We rent press brake cells to sheet-metal job shops; the units are moved often and handled roughly by changing operators.
We need a six-axis press brake tending arm with a suction frame, to pick up blanks, feed the brake, follow the bend and stack the parts.

1. Volume is 300 a year. It is a middle-priced machine: lasting counts for more than the lowest price.
2. Carry 210 kg, centred 240 mm ahead of the tool flange, at any stretch. Renters fit their own grippers, so the flange is ISO 9409-1-125.
3. Lay a sheet flat 1 m above the floor, at least 2.1 m from the centre of the foot, in any direction round it. Turn parts over.
4. Reach at least 100°/s on the first three joints and 150°/s on the wrist joints.
5. The suction frame holds an oiled 32 kg sheet upright while it is lifted at 0.5 g, with twice the grip needed. All of its suction points must land on our smallest blank, 1,100 × 400 mm.
6. If power or air fails, neither the arm nor the sheet may drop.
7. Gear units last 20,000 hours of tending, in oil mist at 5 to 40 °C.
8. If one of the three large joints overruns its range at full speed, only cheap, replaceable pieces may suffer.
9. The arm bolts to a concrete floor within a 1.25 m square, weighs at most 1,400 kg all told, and can be slung from a crane.
10. Our cabinet supplies six 400 V servo outputs, 24 V and air at 6 bar. Everything plugs in at the foot.
11. A fitter can reset each joint's zero on site with hand-held tools.
12. The maker is a machine builder with machining, fabrication, finishing and assembly, and suppliers for castings, forgings, gears, mouldings, extrusions, sheet work, heat treatment and electronics.

## Design

## What the load asks of each joint

The payload weighs 210 × 9.81 = 2,060 N. A tending cycle averages about 30°/s at shoulder and elbow while they move, or 5 rpm. That sets the life of the gear units.

With the sheet flat at 1 m, the wrist centre stands 215 mm (wrist to flange) plus 312 mm (flange to cup faces) above it. The shoulder axis is 370 mm above the floor, so the wrist works 1,157 mm above the shoulder. Links of 630 and 1,575 mm on a shoulder 490 mm out reach 490 + √(2,205² − 1,157²) = 2,370 mm.

## Where the lengths and motors go

| Choice | Taken | Also weighed | Why it loses |
|---|---|---|---|
| Link lengths | 630 + 1,575 mm | 1,100 + 1,105 mm | The smallest blank, turned lengthwise to the arm, swings √(550² + 527²) = 762 mm about the wrist. The shorter forearm leaves 735 mm in front of its root flange |
| Shoulder's gravity load | Larger motor and reducer | Counterbalancer | On a 0.2 m lever it must push 47.5 kN, and it is one more wearing part on a rented machine |
| A4 and A5 motors | In the elbow, with long shafts | At the wrist | Two 108 mm frames, 110 mm apart, stand 218 mm tall. The forearm's neck is 162 mm |
| Harness at A1 | Through a hollow reducer, motor at the side | Motor on the axis, harness outside | A full circle would wind the harness round the column |

The long forearm has a price. The payload loads A3 with 2,060 × 2.03 = 4,180 N m, and the wrist cannot come nearer to the shoulder axis than about 1.1 m.

## Six drives

All reducers are bought cycloidal units with their own main bearings. The rated column is the lesser of motor × ratio × 0.8 and the reducer's rating at its mean speed.

| Joint | Asked | Rated / peak, N m | Ratio | Speed |
|---|---|---|---|---|
| A1 | Acceleration only | 4,500 / 10,000 | 258 | 123°/s |
| A2 | 9,500 N m | 12,800 / 17,500 | 267 | 115°/s |
| A3 | 6,070 N m | 6,800 / 12,250 | 252 | 112°/s |
| A4 | 2,060 × 0.455 = 940 N m | 1,225 / 3,000 | 220.5 | 179°/s |
| A5 | 940 N m | 1,100 / 2,250 | 240 | 172°/s |
| A6 | Load offset only | 560 / 1,250 | 154 | 219°/s |

The A2 and A3 figures include estimates of the arm's own weight. On A2 the payload alone gives 2,060 × 2.66 = 5,480 N m. A4 and A5 show the payload alone.

Each motor has a spring-applied brake that holds 1.2 times its rated torque. A2 needs 9,500 / 267 = 36 N m of its 72, and A3 needs 24 of 42.

## Iron to the elbow, aluminium beyond

At 300 a year, sand castings give hollow links with seats, bosses and cable ways in one piece. Weldments would need long jigs and stress relief, and tools for die casting parts this large would not pay. Castings need 1.5° of draft, 4 mm of machining stock and openings that hold their cores.

The elbow housing is iron because its stop pins press their seats with about 260 MPa, too much for cast aluminium. The forearm's neck is a tube of 162 mm outside and 142 mm inside. The payload bends it with 2,060 × 1.35 = 2,780 N m, or 16 MPa, where A356 yields at about 80 as cast. Fatigue under the wrist's weight, A3's peak torque and the side windows' notches must still be worked out.

| Pieces | Material | Process |
|---|---|---|
| Base, column, link arm, elbow housing | Ductile iron | Sand-cast, milled |
| Arm, fork, swing housing | Aluminium A356 | Sand-cast, milled |
| Wrist housing, motor plate, side and rear cartridges, gripper spacer | Aluminium 6061-T6 | Turned, milled |
| Shafts, sleeves, cable tube, pivot cartridge, centring hub, idler eccentrics, tool flange | Steel C45 | Turned; running seats ground |
| Pinions and spur gears | 16MnCr5 | Hobbed, case-hardened, ground |
| Stop pins | 42CrMo4 | Turned, hardened, ground |
| A1 striker; stop shoe | Wear steel 450 HB; aluminium 5052-H32 | Flame-cut; plasma-cut; both milled |
| Covers, panels, rub plate, retainer, gripper plate, cross bars | Aluminium 5052-H32 | Laser-cut |
| Converter box, clamp bracket | Aluminium 6061-T6 | Milled; sawn |
| Gripper beams | Aluminium 6063-T6 | Sawn slotted profile |
| Floor plate | Steel S235 | Flame-cut, drilled |
| Resolver converter board | FR4 | Etched, populated |

## Turning the wrist from the elbow

Each long shaft drives a 22:33 spur pair. A4's pair turns its hollow reducer. A5's turns a tube through that reducer, then a mitre pair, a toothed belt in the fork's cheek and the A5 reducer. The A6 motor is small enough for the arm, and its shaft runs inside the A5 tube.

At A5's peak the belt carries 2,250 / (160 × 0.8) = 17.6 N m, which is 550 N on a 31.8 mm pulley radius. A turned eccentric tightens each belt. Mitre gears, belts, pulleys, bearings and seals are bought.

## Stops for a joint that turns more than once

A1 covers 370°, so a fixed stop would block it. A striker on the column drags a shoe along a 216° groove in the base until a buffer stops it. The striker is hard and the shoe soft, so the shoe is meant to crush.

A2 and A3 have pins under polyurethane caps. At the drive's peak plus the load's weight, an A2 pin takes (17,500 + 9,500) / 0.25 = 108 kN.

## Twelve lines through one turning joint

A1 twists the harness 185° each way. The lines make one loose turn inside the base and rise through a 90 mm bore, with 1.11 m free between two clamps. That is 167° per metre, against 180 for torsion cable.

From the column, a 54 mm hose with a 48 mm bore takes the lines for elbow, wrist and tool. The squares of their diameters add up to 1,134 mm², so its fill is 1,134 / 48² = 49%. Its bends should stay above three diameters, 162 mm; I estimate 166 mm at the tightest, too close to trust: before release it must be measured over all of A2 and A3, and the hose rerouted if it falls short. A spring retractor pays out the tool hose as A4 turns.

## A frame for oiled sheet

An upright 32 kg sheet lifted at 0.5 g asks 32 × 9.81 × 1.5 = 471 N in shear. A 60 mm cup holds 105 N on oil. Eight give a factor of 1.8; ten give 2.2. Two ejectors serve five cups each.

## Building it and keeping it in work

Base and column are joined through the A1 reducer, then come the harness, the A2 drive and the link arm with its A3 reducer. The elbow follows. The wrist is built on the bench and slides into the arm on dowels. The A4 and A5 motors plug into splined sleeves, and the whole forearm bolts to the elbow. Oil plugs, belt covers and the buffers of A2 and A3 are reached from outside. To renew A1's shoe or its buffers, the arm must come off the floor plate, as base and column are screwed together from below.

## Check against the brief

1. **Volume and price:** the processes suit 300 a year; the price is open until the parts are costed.
2. **Payload and flange:** met by the sums. A3 carries 6,070 of its 6,800 N m, and only at a 5 rpm mean. A5 has 160 N m left for the hand's own weight, which I estimate at 30 N m. The flange follows the standard.
3. **Reach:** met, 2.37 m over the full circle, with the frame held across the arm; A4 turns parts over.
4. **Speed:** met, 112°/s at the slowest large joint and 172°/s at the wrist.
5. **Grip:** met by the cups' rating, with a factor of 2.2. The cups cover 960 × 360 mm, inside the 1,100 × 400 mm blank.
6. **Failure:** met for the arm, which its brakes hold, those of A5 and A6 through their belts. Missed for the sheet: non-return valves keep the vacuum, but leaks end that hold, and how long it lasts is to be tested. Before release each ejector's circuit needs a vacuum tank, shut off only while the cups let go and sized from the test to hold the sheet until it can be propped and taken off; its weight comes off the payload.
7. **Life:** to be tested. Held at full stretch, A2 lasts 18,000 × (10,000 / 9,500)^3.33 = 21,000 h, but A3 only 8,800 h. A5, with the payload always held out level at 15 rpm, lasts 6,000 × (1,100 / 940)^3.33 = 10,100 h, and A4 14,500 h. In a normal cycle I estimate 33,000 h for A3. The other joints need the same sum before release, and a larger reducer wherever it gives under 20,000 h. Seals, O-rings and sealant close the gear rooms to oil mist; the test must cover 5 and 40 °C. The A2 cable carries 52 A of its 54 at 40 °C.
8. **Overrun:** missed on A2 and A3, whose pins are sized for the drive's peak at hand-control speed. A1 misses too: the estimated 130 kN or more would put 540 MPa on the shoe's 24 × 10 mm tongue end and the base behind it, over twice the 230 MPa that 5052-H32 bears, so the tongue crushes before the head. Before release, all three joints need stops whose replaceable pieces take the full-speed blow at a force that the iron and the gear units behind them bear, proved by crash tests; on A2 and A3 this may cost some degrees of range. The model doesn't show these changes yet: it still has the present pins, shoe and striker, and lacks the vacuum tanks of point 6.
9. **Floor, mass and lifting:** met for floor space and eye bolts. The floor plate spans 1.13 m, and threads for three M20 eye bolts take the sling; two alone bear 2 × 860 = 1,720 kg at 45°. The anchors' pull at an emergency stop and the pose for slinging aren't shown yet and have to be calculated. The mass is to be weighed: my estimate of 1,256 kg takes the arm's share from another robot of its payload and reach.
10. **Supply:** missed by one lead. All else plugs into one panel at the foot, but the earth lead is screwed on: it needs a plug, unless the buyer, still to be asked, accepts the screw.
11. **Zeros:** met, with a probe bush on each joint.
12. **Maker:** met, as every process in the table of pieces is the maker's own or a supplier's.

Three places need watching. With A2 fully back, the hose only just clears the connector housing; that gap is to be measured on the first arm, and the link arm's lower hose clamp moved if the hose rubs. With the arm folded low behind the column, the controller must keep the retractor off the A1 motor. The ball bearing opposite A5's reducer takes an estimated 20 kN at A4's peak, close to its static rating; how the reducer shares that load with it must still be checked.

design.py (build123d, millimetres) builds the pieces and their assembly, and ends with product, the parts list, where each made piece names the folder of its shop programs. Part 1 of 5:

FILE: design.py
"""Six-axis press brake tending arm with a suction frame, on its floor plate.

Each link is drawn in its own frame: X forward along the link, Z up, +Y the near side.
"""
import math
from collections import namedtuple
from functools import cache

from build123d import *


# ---------------------------------------------------------------- axes
SHOULDER_X, SHOULDER_Z = 490, 345  # A2, from A1 and the mounting face
LINK_L, ARM_L, ARM_DROP, HAND_L = 630, 1575, 41, 215
POSE = {"A1": 5, "A2": -111, "A3": 99, "A4": 0, "A5": 102, "A6": 0}
LIMITS = {"A1": (-185, 185), "A2": (-140, -5), "A3": (-120, 145), "A4": (-350, 350), "A5": (-125, 125), "A6": (-350, 350)}
SPEEDS = {"A1": 123, "A2": 115, "A3": 112, "A4": 179, "A5": 172, "A6": 219}
MEAN_RPM = {"A1": 10, "A2": 5, "A3": 5, "A4": 15, "A5": 15, "A6": 15}  # of each joint while it moves in a tending cycle
PAYLOAD = 210  # kg

# ---------------------------------------------------------------- fits and foundry practice
STOCK, DRAFT, PRINT = 4, 1.5, 45  # machining stock, draft, length of a core print
SHRINK, K5 = 0.09, 0.01  # interference of a shrink fit; a ground seat is so much over or under size
SLIP, PLAY, LEAD_IN = 0.03, 0.1, 0.5  # a small and a large pilot are so much smaller; chamfer of every seat
EDGE_BREAK = 0.3  # round the castings' milled faces and the plates that are too long to tumble; it isn't drawn
SLOT_ROOM = 3  # a pin's slot is so much longer than wide
PITCH = {3: 0.5, 4: 0.7, 5: 0.8, 6: 1, 8: 1.25, 10: 1.5, 12: 1.75, 16: 2, 20: 2.5, 24: 3}
CLEAR = {3: 3.4, 4: 4.5, 5: 5.5, 6: 6.6, 8: 9, 10: 11, 12: 13.5, 16: 17.5, 20: 22, 24: 26}
Key = namedtuple("Key", "w length sunk")  # DIN 6885 A
KEY_4, KEY_5, LONG_KEY_5, INPUT_KEY, KEY_10 = Key(4, 12, 2.5), Key(5, 12, 3), Key(5, 18, 3), Key(5, 32, 3), Key(10, 56, 5)
Spline = namedtuple("Spline", "d module teeth length")
SPLINE = Spline(16, 1, 14, 32)  # DIN 5480 16 x 1 x 14
Clip = namedtuple("Clip", "t groove slot lug back")  # DIN 471, by the shaft's diameter; 24 is DIN 472, for a bore
CLIPS = {12: Clip(1, 11.5, 1.1, 3.3, 1.8), 15: Clip(1, 14.3, 1.1, 3.6, 2.2), 17: Clip(1, 16.2, 1.1, 3.8, 2.3), 25: Clip(1.2, 23.9, 1.3, 4.4, 3),
         28: Clip(1.5, 26.6, 1.6, 4.7, 3.2), 30: Clip(1.5, 28.6, 1.6, 5, 3.5), 42: Clip(1.75, 39.5, 1.85, 6.5, 4.5), 24: Clip(1.2, 25.2, 1.3, 4.4, 2.6)}
CLIP_END = 3  # a shaft stands so far out of a hub that a circlip holds
SHIM = 1  # DIN 988, behind each mitre gear; picked in steps of 0.1 to suit the mounting distance, measured with the shaft drawn toward the apex
CORD, CORD_GROOVE = 2, (2.7, 1.5)  # O-rings, and their grooves' width and depth: 25% squeeze, 78% fill

# ---------------------------------------------------------------- bought drives
# torque: continuous up to the rated speed, which gives kw, and up to rpm for the seconds that a move lasts.
# A motor gives 2.5 times that for speeding up, and its brake holds 1.2 times
# rooms: shares of its length; caps: the diameters over brake and resolver, where they are narrower than the frame
Motor = namedtuple("Motor", "frame length flange pilot pcd screw shaft reach key kw torque rpm kg rooms caps", defaults=((0.1, 0.6, 0.68, 0.84, 0.95), ()))
MAIN_MOTOR = Motor(180, 335, 18, 114.3, 200, 12, 32, 75, KEY_10, 5.5, 35, 5500, 31)
SHOULDER_MOTOR = Motor(180, 343, 18, 114.3, 200, 12, 32, 75, KEY_10, 9.4, 60, 5500, 42, (0.09, 0.64, 0.71, 0.86, 0.96), (150, 90))
ELBOW_MOTOR = Motor(180, 265, 18, 114.3, 200, 12, 32, 75, KEY_10, 5.5, 35, 5500, 27.5)
WRIST_MOTOR = Motor(108, 205, 12, 95, 125, 8, 19, 40, SPLINE, 2.3, 8.6, 7200, 7)
HAND_MOTOR = Motor(80, 190, 8, 70, 90, 5, 14, 25, LONG_KEY_5, 1.5, 4.8, 6000, 4.3)
MOTOR_CAP_WALL = 5
EFFICIENCY = 0.8  # from motor to joint
# rated: the mean torque for 6000 hours at 15 rpm; peak: for starting and stopping; tilt: the moment that its bearings carry, and twice that in an emergency stop
# From the case's mounting face: its pilot, and behind it the tail, go back; its flange and the carrier's face stand forward
Reducer = namedtuple("Reducer", "d pcd screw screws pilot back flange high carrier out_pcd out_screw out_screws hole o_ring ratio rated peak tilt kg tail recess pins", defaults=(0, 0, ()))
R1 = Reducer(440, 414, 12, 24, 388, 35, 30, 65, 330, 270, 16, 20, 130, 200, 43, 4000, 10000, 20000, 80)
R2 = Reducer(384, 360, 12, 24, 336, 48, 24, 80, 288, 212, 16, 20, 62, 140, 267, 10000, 25000, 15000, 146, tail=91)
R3 = Reducer(316, 294, 10, 24, 274, 52, 28, 68, 230, 180, 16, 16, 62, 120, 252, 4900, 12250, 11000, 56)
R4 = Reducer(221, 204, 8, 16, 186, 28, 18, 46, 152, 124, 10, 16, 47, 142, 147, 1225, 3000, 3430, 13.9, pins=((-48, 0), (48, 0)))  # its O-ring lies outside its screws, whose heads are in oil
R5 = Reducer(208, 192, 8, 12, 176, 18, 16, 42, 142, 114, 10, 12, 27, 0, 160, 1100, 2250, 2700, 13, recess=8)
R6 = Reducer(165, 151, 6, 16, 138, 20, 14, 42, 112, 60, 10, 8, 27, 0, 154, 560, 1250, 1660, 7)
A2_PEAK = 17500  # N m at the joint, at the current limit of its drive
PILOT = 4  # depth of the recess that centres a carrier
ANVIL_HOLE = 24  # in a case's back, behind each dowel: through it an anvil backs the carrier while the dowel is pressed in
SEALING_CAP = (28, 4)  # shuts the A6 carrier, through which an anvil backs the input while its bearing and gear are pressed on

# ---------------------------------------------------------------- end stops, 1 to 2 degrees past each range
# Their buffers end an overrun at the 250 mm/s of hand control; after a crash at full speed, buffers, pins and shoe are renewed.
# A2 and A3: the drive's peak and the load's weight, 110 and 92 kN, bend a pin to 420 MPa and press the mouth of its seat with 235 and 260
STOP_D, STOP_H = 40, 35
A2_STOP_SEAT, A3_STOP_SEAT, STOP_GRIP = (40, 70), (60, 42), 1.001  # diameter and depth; a pin is so many times as thick as its seat
BUFFER_D, BUFFER_H, LUG_Y = 64, 38, 116
# A1 turns more than once round, so its striker drags a shoe along a groove in the base, onto a buffer in the groove's end.
# In a crash the hard striker crushes the soft shoe's head with 130 to 250 kN, against 360 that shear its six screws:
# the 7.6 kJ of full speed, stretch and payload are spent within 16 degrees. The crushing force is an estimate, to be proved by a test.
SHOE_R, SHOE_W, SHOE_T, GROOVE, TONGUE = 210, 28, 25.4, (24, 10), (23.8, 10.5)
SHOE_ARC, SHOE_TRAVEL, SHOE_BUFFER_ARC = 40, 75.5, 12.5
STRIKER_HOLES, STRIKER_R, STRIKER_PLATE, STRIKER_T, STRIKER_WEB = 6, (195, 222), 31.75, 29, 15

# ---------------------------------------------------------------- floor plate and base
PLATE_T, PLATE_REACH, PLATE_ARM, PLATE_CORNER = 25.4, 700, 380, 90
PLATE_EDGE = 1  # chamfer round its top
ANCHOR_R, ANCHOR_GAP, ANCHOR_L = 570, 144, 120
FOOT, FOOT_T, FOOT_R, FOOT_BOLT, FOOT_PIN = 640, 35, 60, (275, 205), 295
BASE_TOP, BASE_D, BASE_DECK = 150, 470, 120  # carrier's seat, top diameter, underside of the deck
NICHE_W, NICHE_R = 190, 250  # bolt niches in the corners
RIB_W, RIB_END = 26, 352  # one in each niche; it ends 8 short of the circle that an eye bolt's ring sweeps
PANEL_Y, PANEL_Z, PANEL, PANEL_WINDOW = -324, 72, (220, 104), (176, 64)  # connector panel
BASE_CLAMP_AT, BASE_CLAMP_PAD = (0, -180, 105), (90, 34)  # under the deck: the harness's lower clamp, level with the connector
TUBE_D, TUBE_BORE, TUBE_Z = 100, 90, 128  # cable tube through A1
SUMP, SUMP_Y, GALLERY_D, DRAIN_Y, DRAIN_Z = (24, 40), 75, 14, 255, 135  # the A1 oil leaves by a pocket under the reducer and a gallery in the deck

# ---------------------------------------------------------------- column
A1_Z = BASE_TOP + R1.high
SKIRT_Z, GEAR_ROOF, WELL_Z = 180, 294, 312
SKIRT = (150, 242)  # height, radius: a straight band, up to the crease where the drum begins
DRUM = [(238, 252), (262, 244), (285, 229), (308, 211), (335, 200), (375, 189), (420, 172), (465, 152), (510, 135), (555, 122)]  # its shoulder, and the collar round the well
BLEND_X, SHOULDER_W, SHOULDER_R = 285, 214, 197
BACK_LINE = [(-270, 346), (10, 350), (200, 452)]  # the top's slope, from the rear rim toward the shoulder
WELL = ((-15, 165), (115, 75))  # open cable well: two circles, x and radius
A1_MODULE, A1_TEETH, A1_WIDTH = 3, (20, 120), 30
A1_MOTOR_Y, A1_MOTOR_Z, A1_BOSS_R = -A1_MODULE * sum(A1_TEETH) / 2, 335, 124
A2_Y, A2_WEB, A2_RECESS_R = 110, 29, 156  # the web stands between reducer and motor
A2_ROOM = R2.back + R2.tail + 5
A2_MOTOR_Y = A2_Y - A2_ROOM - A2_WEB
HOSE_D = 54  # corrugated conduit NW 48, with a bore of 48
PORT_D, PORT, PORT_Y = 68, (258, 248), 103
PORT_LEAN, PORT_TURN, PORT_WAIST = 20, 115, -10  # its grommet leans the hose so far, this way from forward (downward), about the wall's middle
PORT_BEND, PORT_BEND_R = 12, 170  # the grommet's neck bends it further
PULL_HOLE, PULL_HOLE_D = (283, 296), 20  # capped; a hook through it draws the harness to the port
A1_GAUGE = (-227, -142)  # in the lug on the drum
FAR_PORT, FAR_PORT_D = (288, 244), 52  # cables to the motors and the converter box
A2_STOP_R, A2_STOPS = 250, (170, -16)  # buffers, degrees above forward
A1_OIL_Z, A2_OIL_R = 275, 133  # the level plug, half way up the A1 gear; filler and drain, from A2
EAR_ROOF, EAR_POCKET = 24, 58  # of the hollow behind the front stop, and of the one beside it
BRACKET_AT, BRACKET_PAD = (126, -19, WELL_Z + 8), (36, 56)  # in the well; the bracket holds the harness's upper clamp in the duct's mouth
BRACKET_W, BRACKET_T, BRACKET_TAIL, BRACKET_NOSE = 88.9, 25.4, 16, 68  # flat bar; its ends, from its screws
BRACKET_SLOPE, BRACKET_SEAT = 45, 21  # its nose is mitred; the clamp's middle lies so far up that face
BOX_AT, BOX, BOX_WALL, BOX_FLOOR = (255, -150, 345), (160, 110, 38), 10, 6  # converter box
BOARD, BOARD_HOLES, BOARD_T, STANDOFF = (130, 80), (120, 70), 1.6, 10

# ---------------------------------------------------------------- link arm
LINK_IN, LINK_OUT, LINK_FLOOR, A3_MOTOR_Y = 150, 250, 222, 232  # inner face, outer face, floors of the two recesses
HUB_R, HEAD_R, WAIST_R = 198, 168, 720  # lower hub, upper hub, radius of the flanks
HUB_RECESS_R, HEAD_RECESS_R, LINK_WALL = 158, 134, 22
HUB_SKIRT_R = 184  # inside the skirt round the A2 reducer, which ends 4 short of the case screws' heads
A3_Y = 146
A3_OIL_R, A3_OIL_PLUGS = 106, (0, 197)  # filler and drain, from A3
CORE_HOLES, CORE_HOLE_D = (310, 380), 44
CLAMP_AT, CLAMP_TURN = (250, -22), 40  # both clamps lie in line; the 800 of hose from the column bend on three diameters or more through all of A2
UPPER_CLAMP_AT = (350, 62)  # it leaves 1220 of hose free, enough for bends of three diameters through all of A3
RUB_PLATE = (64, 76)  # where the hose passes the upper hub
A2_LUG_AT, A2_LUG_SIZE, A3_LUG_R, A3_LUG_SIZE = (235, 18), (80, 136), 192, (56, 108)

# ---------------------------------------------------------------- elbow housing and arm, X from A3
ELBOW_R, ELBOW_W, ELBOW_WALL, ELBOW_X = 170, 220, 18, 345
ELBOW_DECK, HATCH_D, HATCH_COVER_D, HATCH_Y = 56, 210, 252, -106
A3_STOP_R, A3_STOPS, A3_LUG = 200, (18, -23), 166
INLET = (150, -25, 129)  # where the hose enters
INLET_BOSS_D, INLET_WALL = 108, 20  # under its grommet
RETRACTOR, RETRACTOR_AT, RETRACTOR_FOOT = (530, 160, 54), (130, -18), 6  # its size, its middle from its screws, and its foot
ROOT_H, ROOT_T = 272, 25  # the arm's rear flange
ARM_END, RING_D, RING_PCD, RING_T = 955, 236, 212, 25
ARM_LINE = [(360, 109, 19), (470, 96, 10), (580, 86, 2), (680, 81, 0), (770, 86, 0), (850, 101, 0), (935, 116, 0)]  # x, radius, rise
ARM_ROOM = [(370, 93, 11), (470, 84, 5), (580, 76, 0), (680, 71, 0), (770, 74, 0), (850, 78, 0), (935, 80, 0)]  # 4 or more clear of all that turns
SIDE_Y, SIDE_REAR, SIDE_FRONT = 108, (712, 54), (950, 64)  # arm covers: x and half height
SIDE_WINDOW = (810, 180, 64)  # x, length, height

# ---------------------------------------------------------------- wrist gearing, X from A3
SPUR_MODULE, SPUR_TEETH, SPUR_FACE, PINION_L = 2, (22, 33), 14, 36
SHAFT_Z = SPUR_MODULE * sum(SPUR_TEETH) / 2
MOTOR_6_X, SPIGOT_X, HOUSING_X, GEARS_X, WALL_X, A4_X = 915, 933, 971, 976, 1015, 1080
SPIGOT_D, CHAMBER_D, SEAM = 170, 166, 10

# ---------------------------------------------------------------- fork and swing housing, X from A5
FORK_BACK = A4_X - ARM_L
BELT_C, BELT_Y, BELT_W, PULLEY_TEETH, PULLEY_W = 250, 115, 15, 40, 21
BELT_PITCH, BELT_LAND, BELT_BACK = 5, 0.57, 1.2  # HTD 5M
PULLEY_R = PULLEY_TEETH * BELT_PITCH / (2 * math.pi)
IDLER_X, IDLER_D, IDLER_W, IDLER_THROW = -160, 37, 14, 7  # half a turn of the eccentric takes up 1.7 of belt
A5_GAUGE = (78, 0)
CHEEK_R, CHEEK_IN, CHEEK_FLOOR, CHEEK_OUT, TROUGH_R = 95, 88, 104, 139.5, 75
NECK_R, COLLAR_R, BRIDGE_X, FORK_TOP = 100, 112, -180, 90
COVER_R, COVER_T, CHEEK_NOSE = 90, 6.35, 30
CARTRIDGE_D, CARTRIDGE_RIM, CARTRIDGE_PCD, CARTRIDGE_T, CARTRIDGE_END = 80, 116, 100, 8, 56
REAR_SEAT_X = -428
SEAL_Y, CORD_Y = 77, 92  # in a side cartridge: the back of its shaft seal, and its O-ring
CENTRING_RIM, CENTRING_T, CENTRING_SEAL_Y, CENTRING_CORD_Y = 136, 4, 91, 84.5
Mitre = namedtuple("Mitre", "module teeth face front back hub")  # front and back: from the apex
BIG_MITRE, SMALL_MITRE = Mitre(2.5, 30, 12, 37, 52, 44), Mitre(2, 20, 9, 16, 32, 26)
TUBE_MITRE = BIG_MITRE._replace(back=58)  # its key lies behind the bearing in the tube's end
TUBE_NOSE = 62  # from the apex to the tube's front bearing
SPIRAL = 20  # degrees: so the thrust parts the gears whichever way they turn
A5_Y, A6_X, FLANGE_T, FLANGE_SKIRT = CHEEK_IN - R5.high, 145, 32, 16
BARREL_R, BARREL_FAR, NOSE_R = 105, -83, 84
SUPPORT_D, SUPPORT_SEAT = 110, 27  # diameter and depth for the support bearing, a 6916, and its seal
FLANGE_D, FLANGE_PCD, FLANGE_RECESS = 160, 125, 80  # ISO 9409-1-125, recess H7
HOLDER_H, GUIDE_L, NECK_CLAMP = 35, 50, (70, 50)  # blocks for the tool hose
GUIDE_HOLES, GUIDE_SUNK = [(0, -20), (0, 20)], 17  # in the two flared blocks: their screws, and the hose's middle under their top

# ---------------------------------------------------------------- gripper, Z from the flange
SPACER_L, GRIP_PLATE, GRIP_PLATE_T = 100, (264, 440), 12.7
BEAM, BEAM_L, BEAM_X, BEAM_BORE = 40, 940, 100, 6.8
CUP_PITCH, CUP_D, CUP_Z = (150, 300), 60, 312
BAR_T, SHEET_T = 9.53, 4.76


# ================================================================ places
def ahead(x=0, y=0, z=0):
    return Plane((x, y, z), (0, 1, 0), (1, 0, 0))


def behind(x=0, y=0, z=0):
    return Plane((x, y, z), (0, 1, 0), (-1, 0, 0))


def near(x=0, y=0, z=0):
    return Plane((x, y, z), (1, 0, 0), (0, 1, 0))


def far(x=0, y=0, z=0):
    return Plane((x, y, z), (1, 0, 0), (0, -1, 0))


def up(x=0, y=0, z=0):
    return Plane((x, y, z), (1, 0, 0), (0, 0, 1))


def down(x=0, y=0, z=0):
    return Plane((x, y, z), (1, 0, 0), (0, 0, -1))


def polar(r, angle, x=0, y=0):
    return x + r * math.cos(math.radians(angle)), y + r * math.sin(math.radians(angle))


def circle_of(pcd, count):
    return [polar(pcd / 2, (k + 0.5) * 360 / count) for k in range(count)]


def corners(w, h):
    return [(-w / 2, -h / 2), (w / 2, -h / 2), (w / 2, h / 2), (-w / 2, h / 2)]


# ================================================================ machined features
# A cut goes into its plane to depth, and clears what stands above it. cored: the cast pocket and hole that it starts from.
Cut = namedtuple("Cut", "kind name plane spots size depth above cored r pitch", defaults=(0, (0, 0), 0, 0))
MIDDLE = [(0, 0)]


def face(name, plane, size, above=STOCK + 4):
    return Cut("face", name, plane, MIDDLE, size, 0, above)


def bore(name, plane, d, depth=0, above=0, cored=(0, 0), spots=MIDDLE):
    return Cut("bore", name, plane, spots, d, depth, above, cored)


def seat(name, plane, d, depth, cored=(0, 0), spots=MIDDLE):
    """An H7 bore with a lead-in."""
    return Cut("seat", name, plane, spots, d, depth, 0, cored)


def back_face(name, plane, d, depth):
    """A face on the underside of a wall, cut through the wall's bore in that bore's set-up."""
    return Cut("back", name, plane, MIDDLE, d, depth)


def arc_groove(name, plane, r, sweep, width, depth):
    return Cut("arc", name, plane, MIDDLE, (sweep, width), depth, r=r)


def arc_tongue(name, plane, r, sweep, width, depth):
    return Cut("tongue", name, plane, MIDDLE, (sweep, width), depth, r=r)


def pocket(name, plane, size, r, depth=0, above=0, spots=MIDDLE):
    return Cut("pocket", name, plane, spots, size, depth, above, r=r)


def drill(name, plane, spots, d, depth, above=0):
    return Cut("drill", name, plane, spots, d, depth, above)


def ream(name, plane, spots, d, depth):
    return Cut("ream", name, plane, spots, d, depth)


def pin_slot(name, plane, spots, d, depth):
    """H7 slots with a lead-in, along one line through the plane's origin: their pins clock the piece, and leave the centring to a round pin hole or a pilot."""
    way = Vector(spots[0]).normalized()
    line = Plane(plane.origin, plane.from_local_coords(way) - plane.origin, plane.z_dir)
    return Cut("slot", name, line, [(way.dot(Vector(spot)), 0) for spot in spots], (d + SLOT_ROOM, d), depth)


def tap(name, plane, spots, m, depth, above=0, pitch=0):
    return Cut("tap", name, plane, spots, m, depth, above, pitch=pitch or PITCH[m])


def keyway(key, d, z):
    return pocket("keyway", ahead(d / 2, 0, z), (key.w, key.length), key.w / 2, key.sunk, above=0.5)


def pilot_hole(cut):
    """Diameter and full depth of the drill that opens a hole."""
    if cut.kind == "tap":
        return round(cut.size - cut.pitch + 0.01, 1), cut.depth + 2 * cut.pitch
    if cut.kind == "ream":
        return cut.size - (0.5 if cut.size > 13 else 0.2), cut.depth + 2
    return cut.size, cut.depth


def cutter(cut):
    """The room that one cut leaves, about its own origin."""
    with BuildPart() as room:
        if cut.kind in ("face", "pocket"):
            with BuildSketch(Plane.XY.offset(-cut.depth)):
                if not cut.r:
                    Rectangle(*cut.size)
                elif 2 * cut.r < min(cut.size):
                    RectangleRounded(*cut.size, cut.r)
                else:
                    SlotOverall(cut.size[1], cut.size[0], rotation=90)
            extrude(amount=cut.depth + cut.above)
        elif cut.kind == "slot":
            with BuildSketch(down()):
                SlotOverall(*cut.size)
            extrude(amount=cut.depth)
            with BuildSketch(down()):
                SlotOverall(*[size + 2 * LEAD_IN for size in cut.size])
            extrude(amount=LEAD_IN, taper=45)
        elif cut.kind == "arc":
            extrude(arc_slot(cut.r, *cut.size), amount=cut.depth, dir=(0, 0, -1))
        elif cut.kind == "tongue":
            extrude(disc(2 * cut.r) - arc_slot(cut.r, *cut.size), amount=cut.depth, dir=(0, 0, -1))
        else:
            r = cut.size / 2
            line = [(r + LEAD_IN, 0), (r, -LEAD_IN)] if cut.kind == "seat" else [(r, cut.above)]
            line.append((r, -cut.depth))
            bottom = cut.depth
            if cut.kind in ("drill", "tap", "ream"):
                d, depth = pilot_hole(cut)
                line += [] if cut.kind == "drill" else [(d / 2, -cut.depth), (d / 2, -depth)]
                bottom = depth + d / 2 / math.tan(math.radians(70))
            with BuildSketch(Plane.XZ):
                Polygon((0, -bottom), *line[::-1], (0, cut.above), align=None)
            revolve(axis=Axis.Z)
    return room.part


def places(cut, lift=0):
    return [cut.plane.location * Pos(x, y, lift) for x, y in cut.spots]


def machined(blank, cuts, cores=()):
    """A blank, less its cores and its cuts."""
    rooms = [cutter(cut) for cut in cuts]
    with BuildPart() as piece:
        add(blank)
        for core in cores:
            add(core, mode=Mode.SUBTRACT)
        for cut, room in zip(cuts, rooms):
            with Locations(*places(cut)):
                add(room, mode=Mode.SUBTRACT)
    return piece.part


def case_seat(plane, r, hole=0, grip=2):
    """Pilot bore and threads for a reducer's case; grip: the threads' depth in diameters, 3 in aluminium."""
    return [seat("reducer pilot", plane, r.pilot, r.back + 2, (r.pilot - 3 * STOCK, hole or r.pilot - 3 * STOCK)),
            tap("reducer screws", plane, circle_of(r.pcd, r.screws), r.screw, grip * r.screw + 1)]


def motor_screws(plane, m, spots=MIDDLE):
    return tap("motor screws", plane, [(x + u, y + v) for x, y in spots for u, v in circle_of(m.pcd, 4)], m.screw, round(1.5 * m.screw) + 3)


def sealed_motor_seat(plane, m):
    """Pad, pilot, seal seat and threads for a motor on its reducer's axis."""
    return [bore("input passage", plane, 66, 34, STOCK + 1), bore("motor pad", plane, m.pcd + 40, above=STOCK + 1), seat("motor pilot", plane, m.pilot, 5, (66, 66)),
            seat("seal seat", plane.offset(-5), 80, 11, (66, 66)), motor_screws(plane, m)]


def oil_hole(plane, depth, d=10):
    return [tap("oil plug", plane, MIDDLE, 16, 14, above=2, pitch=1.5), drill("oil way", plane.offset(-16), MIDDLE, d, depth - 16)]


def gauge_hole(plane, wall):
    """Through a wall: a probe in the cartridge finds the joint's zero in a notch on the next link."""
    return tap("gauge cartridge", plane, MIDDLE, 8, wall + 3, above=2, pitch=1)


def earth_point(plane):
    return tap("earth lug", plane, MIDDLE, 6, 10)


def port(plane, d, above):
    """Seat and bore for a grommet."""
    return [bore("grommet seat", plane, d + 12, above=above, cored=(d - 12,) * 2), bore("cable port", plane, d, 26, cored=(d - 12,) * 2)]


# ================================================================ cast forms
def slab(outline, y0, y1, parting=0, edges=(0, 0)):
    """A side outline drawn out along Y with draft from the parting; edges: the radii at y0 and y1."""
    with BuildPart() as form:
        section = far(y=parting) * outline.face()
        extrude(section, amount=parting - y0, taper=DRAFT)
        add(mirror(extrude(section, amount=y1 - parting, taper=DRAFT, mode=Mode.PRIVATE), far(y=parting), mode=Mode.PRIVATE))
        for end, radius in zip((0, -1), edges):
            if radius:
                fillet(form.faces().sort_by(Axis.Y)[end].edges(), radius)
    return form.part


def pad(plane, outline, height, edge=0):
    """A drafted pad on a plane, or the sand that forms a recess."""
    with BuildPart() as form:
        extrude(plane * outline.face(), amount=height, taper=DRAFT)
        if edge:
            fillet(form.faces().sort_by(Axis(plane.origin, plane.z_dir))[-1].edges(), edge)
    return form.part


def end_draft(x, way):
    """What lies beyond an end face that is drafted from the parting."""
    with BuildPart() as beyond:
        with BuildSketch():
            Polygon((x, 0), polar(150, 90 + way * DRAFT, x), (x + way * 30, 150), (x + way * 30, -150), polar(150, -90 - way * DRAFT, x), align=None)
        extrude(amount=150, both=True)
    return beyond.part


def spun(plane, line):
    """A solid of revolution about a plane's normal, through points (radius, height)."""
    with BuildPart() as form:
        with BuildSketch(Plane(plane.origin, plane.x_dir, -plane.y_dir)):
            Polygon(*line, align=None)
        revolve(axis=Axis(plane.origin, plane.z_dir))
    return form.part


def disc(r):
    with BuildSketch() as outline:
        Circle(r)
    return outline.sketch


def oblong(w, h, r):
    with BuildSketch() as outline:
        RectangleRounded(w, h, r)
    return outline.sketch


def arc_slot(r, sweep, width):
    """A round-ended band about the origin, with its middle on X."""
    with BuildSketch() as outline:
        with BuildLine(mode=Mode.PRIVATE):
            middle = CenterArc((0, 0), r, -sweep / 2, sweep)
        SlotArc(middle, width)
    return outline.sketch


def egg(first, second):
    """Two circles (x, radius) and the tangents between them."""
    (x0, r0), (x1, r1) = first, second
    turn = math.degrees(math.acos((r0 - r1) / (x1 - x0)))
    with BuildSketch() as outline:
        with BuildLine():
            ThreePointArc(polar(r0, turn, x0), (x0 - r0, 0), polar(r0, -turn, x0))
            Line(polar(r0, -turn, x0), polar(r1, -turn, x1))
            ThreePointArc(polar(r1, -turn, x1), (x1 + r1, 0), polar(r1, turn, x1))
            Line(polar(r1, turn, x1), polar(r0, turn, x0))
        make_face()
    return outline.sketch


def touching(point, centre, r, side):
    """Where a line from a point touches a circle."""
    dx, dy = point[0] - centre[0], point[1] - centre[1]
    return polar(r, math.degrees(math.atan2(dy, dx) + side * math.acos(r / math.hypot(dx, dy))), *centre)


# ================================================================ base
FOOT_BOLTS = [spot for a, b in (FOOT_BOLT, FOOT_BOLT[::-1]) for spot in corners(2 * a, 2 * b)]
FOOT_PINS = [(-FOOT_PIN, 0), (FOOT_PIN, 0)]
PANEL_FACE = far(0, PANEL_Y, PANEL_Z)
PANEL_SCREWS = tap("panel screws", PANEL_FACE, corners(PANEL[0] - 20, PANEL[1] - 20), 5, 10)
FOOT_HOLES = bore("foot bolts", up(z=FOOT_T - 3), CLEAR[24], FOOT_T - 2.5, spots=FOOT_BOLTS)
A1_CARRIER = drill("carrier screws", down(z=BASE_DECK), circle_of(R1.out_pcd, R1.out_screws), CLEAR[16], BASE_TOP - BASE_DECK + 1)
DRAINS = drill("drains", up(z=BASE_TOP + PILOT + STOCK), circle_of(360, 4), CLEAR[6], 48)  # they also hold it on the mill
# The robot is slung from three eye bolts DIN 580 M20: two in the foot's rear corners, one in the shoulder's crown
FOOT_EYES = tap("eye bolts", FOOT_HOLES.plane, corners(FOOT - 80, FOOT - 80), 20, FOOT_T + 5)
EYE_SEATS = bore("eye seats", FOOT_EYES.plane, 44, above=4, spots=FOOT_EYES.spots)
SHOE_GROOVE = arc_groove("stop groove", up(z=BASE_TOP + PILOT).rotated((0, 0, -90)), SHOE_R, SHOE_ARC + 2 * (SHOE_TRAVEL + SHOE_BUFFER_ARC), *GROOVE)
SHOE_BUFFER_SWEEP = SHOE_BUFFER_ARC - math.degrees(GROOVE[0] / SHOE_R)  # between the middles of its round ends
CLAMP_HOLES = [(0, -33), (0, 33)]
BASE_CLAMP_SCREWS = tap("hose clamp", down(*BASE_CLAMP_AT).rotated((0, 0, 90)), CLAMP_HOLES, 6, 15)
EARTH = tap("earth screw", PANEL_FACE, [(60, -42)], 8, 15)
ZERO_NOTCH = drill("zero notch", up(z=125), [A1_GAUGE], 6, 2)
BASE_CUTS = [
    DRAINS,
    FOOT_EYES,
    EYE_SEATS,
    face("sole", down(), (FOOT + 10, FOOT + 30)),
    bore("screw seats", down(z=BASE_DECK), R1.out_pcd + 36, above=STOCK + 1, cored=(80, 80)),
    A1_CARRIER,
    ream("locating pin", down(), FOOT_PINS[:1], 16, 20),
    pin_slot("pin slot", down(), FOOT_PINS[1:], 16, 20),
    face("top", up(z=BASE_TOP + PILOT), (BASE_D + 30, BASE_D + 30)),
    seat("carrier pilot", up(z=BASE_TOP + PILOT), R1.carrier, PILOT, (80, 80)),
    SHOE_GROOVE,
    bore("cable way", up(z=BASE_TOP), TUBE_BORE, BASE_TOP - BASE_DECK + 1, cored=(80, 80)),
    seat("tube seat", up(z=BASE_TOP), TUBE_D, BASE_TOP - TUBE_Z, (TUBE_BORE, TUBE_BORE)),
    pocket("sump", up(0, SUMP_Y, BASE_TOP), SUMP, 7, BASE_TOP - DRAIN_Z + GALLERY_D / 2 + 1),
    *oil_hole(near(0, DRAIN_Y, DRAIN_Z), DRAIN_Y - SUMP_Y - SUMP[1] / 2 + 2, GALLERY_D),
    bore("bolt seats", FOOT_HOLES.plane, 54, above=4, spots=FOOT_BOLTS),
    FOOT_HOLES,
    face("panel face", PANEL_FACE, (PANEL[0] + 30, 160)),
    PANEL_SCREWS,
    EARTH,
    earth_point(down(30, -85, BASE_DECK)),
    pocket("clamp seat", BASE_CLAMP_SCREWS.plane, (40, 96), 10, above=4),
    BASE_CLAMP_SCREWS,
    bore("notch seat", ZERO_NOTCH.plane, 18, above=18, spots=ZERO_NOTCH.spots),
    ZERO_NOTCH,
]


@cache
def base_skin():
    with BuildPart() as niche:
        add(pad(down(z=FOOT_T + 130), egg((NICHE_R + NICHE_W / 2, NICHE_W / 2), (FOOT, NICHE_W / 2)), 130, 8))
        add(pad(up(z=FOOT_T - 1), oblong(2 * RIB_END, RIB_W, 10), 135), mode=Mode.SUBTRACT)
    with BuildPart() as skin:
        with BuildSketch(up(z=FOOT_T)):
            RectangleRounded(FOOT - 30, FOOT - 30, FOOT_R + 30)
        with BuildSketch(up(z=BASE_TOP + PILOT + STOCK)):
            RectangleRounded(BASE_D, BASE_D, BASE_D / 2 - 8)
        loft(ruled=True)
        with PolarLocations(0, 4, 45):
            add(niche.part, mode=Mode.SUBTRACT)
        add(pad(up(z=-STOCK), oblong(FOOT, FOOT, FOOT_R), FOOT_T + STOCK, 6))
        add(pad(up(0, PANEL_Y + 49, -STOCK), oblong(PANEL[0] + 20, 110, 8), PANEL_Z + PANEL[1] / 2 + 12, 6))
        add(pad(up(0, DRAIN_Y - 20, DRAIN_Z - 25), oblong(36, 44, 6), 41, 3))  # boss of the oil drain
    return skin.part


@cache
def base_cores():
    """The room under the deck, with the cable way and the panel's window"""
    with BuildPart() as core:
        with BuildSketch(up(z=-STOCK)):
            RectangleRounded(452, 452, 130, rotation=45)
        with BuildSketch(up(z=BASE_DECK - STOCK)):
            RectangleRounded(410, 410, 160, rotation=45)
        loft(ruled=True)
        fillet(core.faces().sort_by(Axis.Z)[-1].edges(), 12)
        add(pad(down(z=-STOCK), oblong(452, 452, 130), PRINT).rotate(Axis.Z, 45))
        add(pad(up(z=BASE_DECK - 10), disc(TUBE_BORE / 2 - 3), 85))
        extrude(far(0, -180, PANEL_Z) * oblong(*PANEL_WINDOW, 12), amount=-PANEL_Y - 180 + 20)
        add(pad(up(0, PANEL_Y - 30, -STOCK), oblong(PANEL_WINDOW[0] + 16, 56, 3), PANEL_Z + PANEL_WINDOW[1] / 2 + 10))
        add(pad(down(*BASE_CLAMP_AT[:2], BASE_DECK), oblong(*BASE_CLAMP_PAD, 8), BASE_DECK - BASE_CLAMP_AT[2] + STOCK - 1, 2), mode=Mode.SUBTRACT)
    return [core.part]


def make_base():
    return machined(base_skin(), BASE_CUTS, base_cores())


# ================================================================ column
SHOULDER = (SHOULDER_X, SHOULDER_Z)
A1_FACE, A1_MOTOR_FACE = down(z=A1_Z), up(0, A1_MOTOR_Y, A1_MOTOR_Z)
A2_FACE, A2_MOTOR_FACE = near(SHOULDER_X, A2_Y, SHOULDER_Z), far(SHOULDER_X, A2_MOTOR_Y, SHOULDER_Z)
A2_BUFFERS = seat("stop pins", A2_FACE.offset(-5), *A2_STOP_SEAT, spots=[polar(A2_STOP_R, -a) for a in A2_STOPS])
CROWN_EYE = tap("eye bolt", up(SHOULDER_X, A2_MOTOR_Y + A2_WEB / 2, SHOULDER_Z + SHOULDER_R - 4), MIDDLE, 20, 32)  # over the web
BOX_SCREWS = tap("box screws", far(*BOX_AT), corners(90, 50), 6, 12)
DUCT_HOLES = [(286, 438), (312, 450), *[(x, 203) for x in (264, 291, 318, 345)]]  # they hold it on the mill, then vent and drain the cable duct
VENT_HOLES = [(x, side * y) for x, y in ((-12, 16), (12, 50)) for side in (-1, 1)]
DUCT_VENTS = [drill("drains", down(280, 0, SKIRT_Z - 14), VENT_HOLES, CLEAR[6], 34), drill("vents", up(280, 0, 492), VENT_HOLES, CLEAR[6], 52),
              drill("vents", near(y=120), [(x, -z) for x, z in DUCT_HOLES], CLEAR[6], 46), drill("vents", far(y=-120), DUCT_HOLES, CLEAR[6], 46)]
KNOCK_OUTS = drill("knock-out holes", far(SHOULDER_X, EAR_ROOF, SHOULDER_Z), [polar(11, 120 * k, *polar(A2_STOP_R, A2_STOPS[1])) for k in range(3)], CLEAR[6], 20, 1)  # behind the front stop pin
HOSE_PORT, CABLE_PORT = near(PORT[0], PORT_Y, PORT[1]), far(FAR_PORT[0], -PORT_Y, FAR_PORT[1])
PULL_FACE = near(PULL_HOLE[0], PORT_Y, PULL_HOLE[1])
FILLER = tap("oil plug", up(z=WELL_Z), [(-110, -75), (-110, 75)], 16, 22, above=2, pitch=1.5)
A1_LEVEL = far(0, A1_MOTOR_Y - 116, A1_OIL_Z)
A2_FILLER, A2_DRAIN = [oil_hole(far(SHOULDER_X, A2_MOTOR_Y - STOCK, SHOULDER_Z + side * A2_OIL_R), 36) for side in (1, -1)]
COLUMN_EARTH = earth_point(up(-10, 115, WELL_Z - 1.5))
BRACKET_SCREWS = tap("bracket screws", up(*BRACKET_AT), [(0, -17), (0, 17)], 8, 14)
COLUMN_CUTS = [
    *DUCT_VENTS,
    KNOCK_OUTS,
    FILLER,
    bore("skirt", down(z=SKIRT_Z), 516, above=15, cored=(R1.d - 20,) * 2),
    bore("A1 face", A1_FACE, R1.d + 6, above=A1_Z - SKIRT_Z + 1, cored=(R1.d - 8, R1.pilot - 3 * STOCK)),
    *case_seat(A1_FACE, R1),
    bore("A1 motor pad", A1_MOTOR_FACE, 2 * A1_BOSS_R + 4, above=STOCK + 1),
    bore("pinion room", A1_MOTOR_FACE, 76, 32),
    seat("motor pilot", A1_MOTOR_FACE, MAIN_MOTOR.pilot, 5, (76, 76)),
    motor_screws(A1_MOTOR_FACE, MAIN_MOTOR),
    bore("seal pad", up(z=WELL_Z - 2), 132, above=3, cored=(104, 104)),
    seat("tube seal", up(z=WELL_Z - 2), 120, 12, (104, 104)),
    bore("A2 face", A2_FACE, R2.d + 8, above=STOCK + 1, cored=(R2.pilot - 3 * STOCK,) * 2),
    *case_seat(A2_FACE, R2),
    bore("buffer seats", A2_BUFFERS.plane, BUFFER_D + 4, above=14, spots=A2_BUFFERS.spots),
    A2_BUFFERS,
    *sealed_motor_seat(A2_MOTOR_FACE, MAIN_MOTOR),
    *A2_FILLER,
    *A2_DRAIN,
    *oil_hole(A1_LEVEL, 56),
    pocket("box pad", far(*BOX_AT), (BOX[0] + 8, BOX[1] + 8), 10, above=12),
    BOX_SCREWS,
    *port(HOSE_PORT, PORT_D, 32),
    bore("hose relief", HOSE_PORT, PORT_D + 12, above=36, spots=[polar(14, PORT_TURN)]),
    bore("cap seat", PULL_FACE, PULL_HOLE_D + 6, above=8),
    drill("pull hole", PULL_FACE, MIDDLE, PULL_HOLE_D, 24),
    *port(CABLE_PORT, FAR_PORT_D, 10),
    gauge_hole(up(*A1_GAUGE, 205), 20),
    bore("earth seat", COLUMN_EARTH.plane, 40, above=3),
    COLUMN_EARTH,
    pocket("bracket seat", BRACKET_SCREWS.plane, (BRACKET_PAD[0] + 6, BRACKET_PAD[1] + 6), 10, above=STOCK + 1),
    BRACKET_SCREWS,
    bore("eye seat", CROWN_EYE.plane, 44, above=4),
    CROWN_EYE,
]


def column_plan(r):
    """A level section: the drum, blending into the shoulder's flat sides."""
    half, front = SHOULDER_W / 2, SHOULDER_X + 2 * SHOULDER_R
    blend = (BLEND_X**2 + half**2 - r**2) / (2 * (r - half))
    x, y = polar(r, math.degrees(math.atan2(half + blend, BLEND_X)))
    with BuildSketch() as plan:
        with BuildLine():
            ThreePointArc((x, y), (-r, 0), (x, -y))
            RadiusArc((x, -y), (BLEND_X, -half), blend)
            Polyline((BLEND_X, -half), (front, -half), (front, half), (BLEND_X, half))
            RadiusArc((BLEND_X, half), (x, y), blend)
        make_face()
    return plan.sketch


@cache
def column_skin():
    heel, sole = BACK_LINE[0], SKIRT_Z - 14
    crown, chin = touching(BACK_LINE[-1], SHOULDER, SHOULDER_R, -1), touching((300, sole), SHOULDER, SHOULDER_R, 1)
    with BuildSketch() as side:
        with BuildLine():
            FilletPolyline(crown, *BACK_LINE[::-1], radius=300)
            Polyline(heel, (heel[0], sole))
            FilletPolyline((heel[0], sole), (300, sole), chin, radius=200)
            ThreePointArc(chin, (SHOULDER_X + SHOULDER_R, SHOULDER_Z), crown)
        make_face()
    plans = [up(z=z) * column_plan(r) for z, r in DRUM]
    with BuildPart() as skin:
        loft(plans)
        loft([up(z=SKIRT[0]) * column_plan(SKIRT[1]), plans[0]])
        add(slab(side.sketch, -260, 260), mode=Mode.INTERSECT)
        flanks = [edge for f in skin.faces() if f.geom_type == GeomType.BSPLINE or abs(f.normal_at().Y) > 0.9 for edge in f.edges()]
        fillet([edge for edge in flanks if flanks.count(edge) == 1], 9)
        with BuildSketch(far(y=A1_MOTOR_Y)) as bowl:  # bracket of the A1 motor
            Polygon((0, 205), (50, 215), (A1_BOSS_R, 305), (A1_BOSS_R, A1_MOTOR_Z + 3), (0, A1_MOTOR_Z + 8), align=None)
        revolve(axis=Axis((0, A1_MOTOR_Y, 0), (0, 0, -1)), revolution_arc=180)
        both = far(y=A1_MOTOR_Y) * (bowl.sketch_local + mirror(bowl.sketch_local, Plane.YZ, mode=Mode.PRIVATE))
        add(Solid.extrude(both.face(), (0, 120, 0)))
        ear = Pos(*SHOULDER) * Rot(0, 0, A2_STOPS[1]) * egg((170, 48), (A2_STOP_R, 42))  # front stop
        add(slab(ear, -10, SHOULDER_W / 2 + 1, edges=(6, 6)))
        add(pad(near(SHOULDER_X, A2_Y - 10, SHOULDER_Z), disc(R2.d / 2), 10 + STOCK))
        add(pad(far(BOX_AT[0], -90, BOX_AT[2]), oblong(BOX[0] + 4, BOX[1] + 4, 8), -BOX_AT[1] - 90 + STOCK))
        add(pad(A1_LEVEL.offset(-36), disc(17), 37, 2))  # boss of the level plug
        add(pad(far(A1_GAUGE[0] + 8, -30, 195), oblong(44, 26, 9), 130, 4))
    return skin.part

@cache
def column_cores():
    """One core forms the A1 gear room, the open well and the hose's way out through the side; the others the hollow of the front stop, the A2 motor's recess and the reducer's room."""
    skirt, pilot = R1.d / 2 - 1, R1.pilot / 2 - STOCK
    with BuildPart() as core:
        extrude(up(z=WELL_Z) * egg(*WELL), amount=170)
        fillet(core.faces().sort_by(Axis.Z)[0].edges(), 10)
        with Locations((0, A1_MOTOR_Y, WELL_Z)):
            Cylinder(A1_BOSS_R - 2, 2 * (A1_MOTOR_Z + STOCK - WELL_Z), mode=Mode.SUBTRACT)
        extrude(up(0, A1_MOTOR_Y, A1_MOTOR_Z + STOCK) * Rot(0, 0, 90) * egg((0, A1_BOSS_R + 3), (-A1_MOTOR_Y, A1_BOSS_R + 9)), amount=85)
        add(spun(up(), [(0, SKIRT_Z - PRINT - 16), (skirt, SKIRT_Z - PRINT - 8), (skirt, A1_Z - STOCK), (pilot, A1_Z - STOCK), (pilot, GEAR_ROOF - 4),
                        (pilot - 4, GEAR_ROOF), (54, GEAR_ROOF), (54, WELL_Z + 5), (0, WELL_Z + 5)]))
        with BuildSketch() as duct:
            Polygon((100, WELL_Z + 4), (214, WELL_Z + 4), (214, 256), (246, 246), (246, 196), (420, 184), (420, 504), (200, 420), (100, 375), align=None)
            with Locations(SHOULDER):
                Circle(SHOULDER_R - 7, mode=Mode.SUBTRACT)
            fillet(duct.vertices(), 14)
        core.pending_faces.clear()
        add(slab(duct.sketch, -82, 82, edges=(10, 10)))
        x, z = polar(A2_STOP_R, A2_STOPS[0], *SHOULDER)
        add(pad(far(x, 84, z), Rot(0, 0, 112) * egg((0, 38), (44, 36)), A2_STOP_SEAT[1] - 12, 6), mode=Mode.SUBTRACT)  # boss of the rear stop pin, tied to the roof
        add(pad(up(*BRACKET_AT[:2], WELL_Z - 1), oblong(*BRACKET_PAD, 8), BRACKET_AT[2] + STOCK - WELL_Z, 2), mode=Mode.SUBTRACT)
        add(pad(near(PORT[0], 40, PORT[1]), disc(PORT_D / 2 - 2), 160))
        add(pad(far(FAR_PORT[0], -60, FAR_PORT[1]), disc(FAR_PORT_D / 2 - 2), 50 + PRINT))
        add(spun(up(0, A1_MOTOR_Y), [(0, 250), (48, 250), (76, 286), (76, 298), (70, 304), (0, 304)]))  # round the pinion
    with BuildPart() as ear:
        turn = Rot(0, 0, -A2_STOPS[1])
        add(pad(near(SHOULDER_X, 0, SHOULDER_Z), turn * egg((215, 28), (A2_STOP_R, 26)), EAR_ROOF, 6))
        add(pad(near(SHOULDER_X, 0, SHOULDER_Z), turn * Pos(204) * oblong(28, 40, 13), EAR_POCKET, 6))
        add(pad(far(SHOULDER_X, 0, SHOULDER_Z), turn.inverse() * Pos(A2_STOP_R - 3) * disc(25), 10 + PRINT))
    return [core.part, ear.part, pad(near(SHOULDER_X, -A2_Y - PRINT, SHOULDER_Z), disc(A2_RECESS_R), A2_Y + PRINT + A2_MOTOR_Y - STOCK, 10),
            pad(far(SHOULDER_X, A2_Y + PRINT, SHOULDER_Z), disc(R2.pilot / 2 - STOCK + 1), A2_ROOM + PRINT, 5)]


def make_column():
    return machined(column_skin(), COLUMN_CUTS, column_cores())


# ================================================================ link arm
LINK_MID, HUB_Y = (LINK_IN + LINK_OUT) / 2, A2_Y + R2.high
A3_FACE, A3_MOTOR_FACE = far(LINK_L, A3_Y), near(LINK_L, A3_MOTOR_Y)
A2_CARRIER = drill("carrier screws", near(y=LINK_FLOOR), circle_of(R2.out_pcd, R2.out_screws), CLEAR[16], LINK_FLOOR - HUB_Y + 1)
CLAMP_SCREWS = tap("hose clamp", near(CLAMP_AT[0], LINK_OUT, CLAMP_AT[1]).rotated((0, -CLAMP_TURN, 0)), CLAMP_HOLES, 6, 13)
UPPER_CLAMP_SCREWS = tap("hose clamp", near(UPPER_CLAMP_AT[0], LINK_OUT, UPPER_CLAMP_AT[1]).rotated((0, -CLAMP_TURN, 0)), CLAMP_HOLES, 6, 13)
RUB_SCREWS = tap("rub plate", up(LINK_L, LINK_MID - 7, HEAD_R - 3), [(-20, 0), (20, 0)], 5, 12)
LINK_FIXTURE = [tap("fixture screws", plane, corners(110, 100), 8, LINK_WALL + 3) for plane in (near(345, LINK_OUT), far(345, LINK_IN))]  # plugged afterwards
LINK_CUTS = [
    *LINK_FIXTURE,
    bore("hub face", far(y=HUB_Y - PILOT), R2.pilot + 12, above=STOCK + 1),
    seat("carrier pilot", far(y=HUB_Y - PILOT), R2.carrier, PILOT),
    bore("A3 face", A3_FACE, R3.d + 6, above=STOCK + 1, cored=(R3.pilot - 3 * STOCK,) * 2),
    *case_seat(A3_FACE, R3, R3.hole),
    bore("screw seats", A2_CARRIER.plane, 30, above=STOCK + 1, spots=A2_CARRIER.spots),
    A2_CARRIER,
    *oil_hole(near(y=LINK_FLOOR + STOCK), 38),
    *sealed_motor_seat(A3_MOTOR_FACE, ELBOW_MOTOR),
    *[cut for x, z in (polar(A3_OIL_R, a, LINK_L) for a in A3_OIL_PLUGS) for cut in oil_hole(near(x, A3_MOTOR_Y, z), 34)],
    CLAMP_SCREWS,
    UPPER_CLAMP_SCREWS,
    pocket("plate seat", RUB_SCREWS.plane, (80, 110), 10, above=4),
    RUB_SCREWS,
    tap("eye bolt", RUB_SCREWS.plane, [(0, 20)], 12, 22),  # under the rub plate
    gauge_hole(behind(1 - HUB_R, LINK_IN + 20), 14),
    earth_point(near(LINK_L - 104, A3_MOTOR_Y).rotated((0, -90, 0))),
]


def link_outline(inset=0):
    """Two hubs and the hollow flanks that touch both."""
    a, b = HUB_R + WAIST_R, HEAD_R + WAIST_R
    x = (a * a - b * b + LINK_L**2) / (2 * LINK_L)
    low, high = math.degrees(math.acos(x / a)), math.degrees(math.acos((x - LINK_L) / b))
    hub, head, waist = HUB_R - inset, HEAD_R - inset, WAIST_R + inset
    with BuildSketch() as outline:
        with BuildLine():
            ThreePointArc(polar(hub, low), (-hub, 0), polar(hub, -low))
            RadiusArc(polar(hub, -low), polar(head, -high, LINK_L), waist)
            ThreePointArc(polar(head, -high, LINK_L), (LINK_L + head, 0), polar(head, high, LINK_L))
            RadiusArc(polar(head, high, LINK_L), polar(hub, low), waist)
        make_face()
    return outline.sketch


@cache
def link_skin():
    with BuildPart() as skin:
        add(slab(link_outline(), LINK_IN, LINK_OUT, LINK_MID, (8, 22)))
        add(pad(far(0, LINK_OUT), disc(HUB_RECESS_R), LINK_OUT - LINK_FLOOR - STOCK, 10), mode=Mode.SUBTRACT)
        add(pad(far(LINK_L, LINK_OUT), disc(HEAD_RECESS_R), LINK_OUT - A3_MOTOR_Y - STOCK, 5), mode=Mode.SUBTRACT)
        fillet([edge for wire in skin.faces().sort_by(Axis.Y)[-1].inner_wires() for edge in wire.edges()], 6)
        add(pad(far(LINK_L, LINK_IN + 5), disc(R3.d / 2), LINK_IN + 5 - A3_Y + STOCK))
        add(pad(near(0, LINK_IN), disc(HUB_SKIRT_R), HUB_Y - PILOT - STOCK - LINK_IN, 8), mode=Mode.SUBTRACT)
        add(pad(near(LINK_L, A3_Y - STOCK), disc(R3.pilot / 2 - STOCK), R3.back + 2, 2), mode=Mode.SUBTRACT)
        # Lugs that meet the buffers of A2 and A3
        add(pad(far(A2_LUG_AT[0], LINK_IN + 5, A2_LUG_AT[1]), oblong(*A2_LUG_SIZE, 12), LINK_IN + 5 - LUG_Y, 3))
        x, z = polar(A3_LUG_R, A3_LUG, LINK_L)
        add(pad(far(x, LINK_IN + 5, z), Rot(0, 0, A3_LUG) * oblong(*A3_LUG_SIZE, 8), LINK_IN + 5 - LUG_Y, 3))
    return skin.part


@cache
def link_cores():
    """The hollow between the hubs, held by two prints in the inner face"""
    with BuildSketch() as room:
        add(link_outline(LINK_WALL))
        Circle(HUB_R + 6, mode=Mode.SUBTRACT)
        with Locations((LINK_L, 0)):
            Circle(HEAD_R - 4, mode=Mode.SUBTRACT)
        fillet(room.vertices(), 16)
    with BuildPart() as core:
        add(slab(room.sketch, LINK_IN + LINK_WALL, LINK_OUT - LINK_WALL, LINK_MID, (8, 8)))
        for x in CORE_HOLES:
            add(pad(far(x, LINK_MID), disc(CORE_HOLE_D / 2), LINK_MID - LINK_IN + PRINT))
    return [core.part]


def make_link_arm():
    return machined(link_skin(), LINK_CUTS, link_cores())


# ================================================================ elbow housing
ELBOW_Y = A3_Y - R3.high
ROOT_BOLTS, ROOT_PINS = corners(188, 172) + corners(156, 224), [(-88, -45), (88, 45)]
ROOT_CABLES, ROOT_CABLES_D = [(-72, 0)], 30  # way of the A6 cables and their 26 mm plug
A3_CARRIER = drill("carrier screws", near(y=ELBOW_Y), circle_of(R3.out_pcd, R3.out_screws), CLEAR[16], ELBOW_Y - ELBOW_DECK + STOCK + 1, PILOT)
A3_BUFFERS = seat("stop pins", near(y=ELBOW_W / 2 - 2), *A3_STOP_SEAT, spots=[polar(A3_STOP_R, -a) for a in A3_STOPS])
ELBOW_EYE = tap("eye bolt", up(z=ELBOW_R - 2), MIDDLE, 12, ELBOW_WALL + 2)
HATCH_SCREWS = tap("cover screws", far(y=HATCH_Y), circle_of(HATCH_COVER_D - 22, 6), 5, 11)
LOAD_HOLES = [tap("extra load", up(x, 0, z), [(0, -50), (0, 50)], 10, 9) for x, z in ((240, 114), (290, 103))]
ELBOW_FIXTURE = [tap("fixture screws", plane.offset(ELBOW_W / 2), corners(40, 140), 8, ELBOW_WALL + 6) for plane in (near(260, 0, -30), far(260, 0, -30))]  # plugged afterwards
HOLDER_HOLES = [(0, -17), (0, 17)]
RETRACTOR_SCREWS = tap("retractor", far(265, -ELBOW_W / 2, -55), corners(100, 50), 6, 12)
ELBOW_CUTS = [
    *ELBOW_FIXTURE,
    bore("hub face", near(y=ELBOW_Y + PILOT), R3.pilot + 12, above=STOCK + 1),
    seat("carrier pilot", near(y=ELBOW_Y + PILOT), R3.carrier, PILOT),
    A3_CARRIER,
    bore("buffer seats", A3_BUFFERS.plane, BUFFER_D + 4, above=3, spots=A3_BUFFERS.spots),
    A3_BUFFERS,
    bore("cover seat", HATCH_SCREWS.plane, HATCH_COVER_D + 2, above=STOCK + 2, cored=(HATCH_D - 8,) * 2),
    bore("screw seats", far(y=ELBOW_DECK), R3.out_pcd + 30, above=STOCK + 1),
    HATCH_SCREWS,
    face("arm face", ahead(ELBOW_X, 0, -ARM_DROP), (ELBOW_W + 10, ROOT_H + 16)),
    tap("arm screws", ahead(ELBOW_X, 0, -ARM_DROP), ROOT_BOLTS, 12, 26),
    bore("cable way", ahead(ELBOW_X, 0, -ARM_DROP), ROOT_CABLES_D + 2, 42, spots=ROOT_CABLES),
    ream("arm pins", ahead(ELBOW_X, 0, -ARM_DROP), ROOT_PINS, 10, 16),
    bore("grommet seat", up(*INLET), PORT_D + 20, above=26),
    bore("hose inlet", up(*INLET), PORT_D, INLET_WALL + 2),
    *[cut for holes in LOAD_HOLES for cut in (bore("load seats", holes.plane, 26, above=9, spots=holes.spots), holes)],
    RETRACTOR_SCREWS,
    bore("eye seat", ELBOW_EYE.plane, 34, above=3),
    ELBOW_EYE,
    gauge_hole(down(0, 97, 4 - ELBOW_R), 9),
    earth_point(far(-20, ELBOW_DECK)),
]


def elbow_outline(inset, front):
    """A barrel about A3 that runs out to the arm's flange."""
    top, bottom = (ELBOW_X, ROOT_H / 2 - ARM_DROP - inset), (ELBOW_X, -ROOT_H / 2 - ARM_DROP + inset)
    r = ELBOW_R - inset
    crown, keel = touching(top, (0, 0), r, 1), touching(bottom, (0, 0), r, -1)
    ends = [(front, a[1] + (b[1] - a[1]) * (front - a[0]) / (b[0] - a[0])) for a, b in ((keel, bottom), (crown, top))]
    with BuildSketch() as outline:
        with BuildLine():
            ThreePointArc(crown, (-r, 0), keel)
            Polyline(keel, *ends, crown)
        make_face()
    return outline.sketch


@cache
def elbow_skin():
    half = ELBOW_W / 2
    with BuildPart() as skin:
        add(slab(elbow_outline(0, ELBOW_X + STOCK + 2), -half, half))
        for end, radius in ((0, 40), (-1, 36)):
            fillet(skin.faces().sort_by(Axis.Y)[end].edges().sort_by(Axis.X)[:-1], radius)
        add(pad(near(y=half - 50), disc(ELBOW_R - 3), 50, 4))
        add(pad(far(y=half), disc(R3.d / 2), half - ELBOW_Y - PILOT - STOCK, 8), mode=Mode.SUBTRACT)
    return skin.part


@cache
def elbow_cores():
    """Room for the A4 and A5 motors, open to the arm and to the hatch"""
    half = ELBOW_W / 2 - ELBOW_WALL - 2
    with BuildPart() as core:
        add(slab(elbow_outline(ELBOW_WALL, ELBOW_X - 36), -half, half, edges=(24, 20)))
        add(spun(near(y=ELBOW_DECK - STOCK), [(0, 0), (102, 0), (108, 4), (130, 10), (170, 13), (178, 22), (182, 46), (0, 46)]), mode=Mode.SUBTRACT)
        for x, z in A3_BUFFERS.spots:
            add(pad(far(x, half + 2, -z), disc(A3_STOP_SEAT[0] / 2 + 18), 36, 6), mode=Mode.SUBTRACT)
        add(pad(down(*INLET).offset(-ELBOW_WALL), disc(INLET_BOSS_D / 2), ELBOW_WALL + INLET_WALL, 6), mode=Mode.SUBTRACT)
        add(pad(far(y=10 - half), disc(HATCH_D / 2 + 2), 30 + PRINT))
        add(slab(Pos(ELBOW_X, -ARM_DROP) * oblong(130, 230, 8), -62, 62, edges=(5, 5)))
    return [core.part]


def make_elbow_housing():
    return machined(elbow_skin(), ELBOW_CUTS, elbow_cores())


# ================================================================ arm
SHAFTS = [(0, SHAFT_Z), (0, -SHAFT_Z)]
SHAFT_HOLE_D = 50  # cored through the rear flange; the lower one runs out above the bottom wall
RING_BOLTS = [polar(RING_PCD / 2, pole + turn) for pole in (90, 270) for turn in (-39, -13, 13, 39)]
RING_PINS = [polar(103, turn) for turn in (28, 208)]  # they clock arm, motor plate and wrist housing, and so line up the long shafts
SIDE_HOLES = [(672, 0), (740, -44), (740, 44), (835, -48), (835, 48), (925, -52), (925, 52)]
SIDE_SCREWS = [tap("cover screws", plane, SIDE_HOLES, 5, 11) for plane in (near(y=SIDE_Y), far(y=-SIDE_Y))]
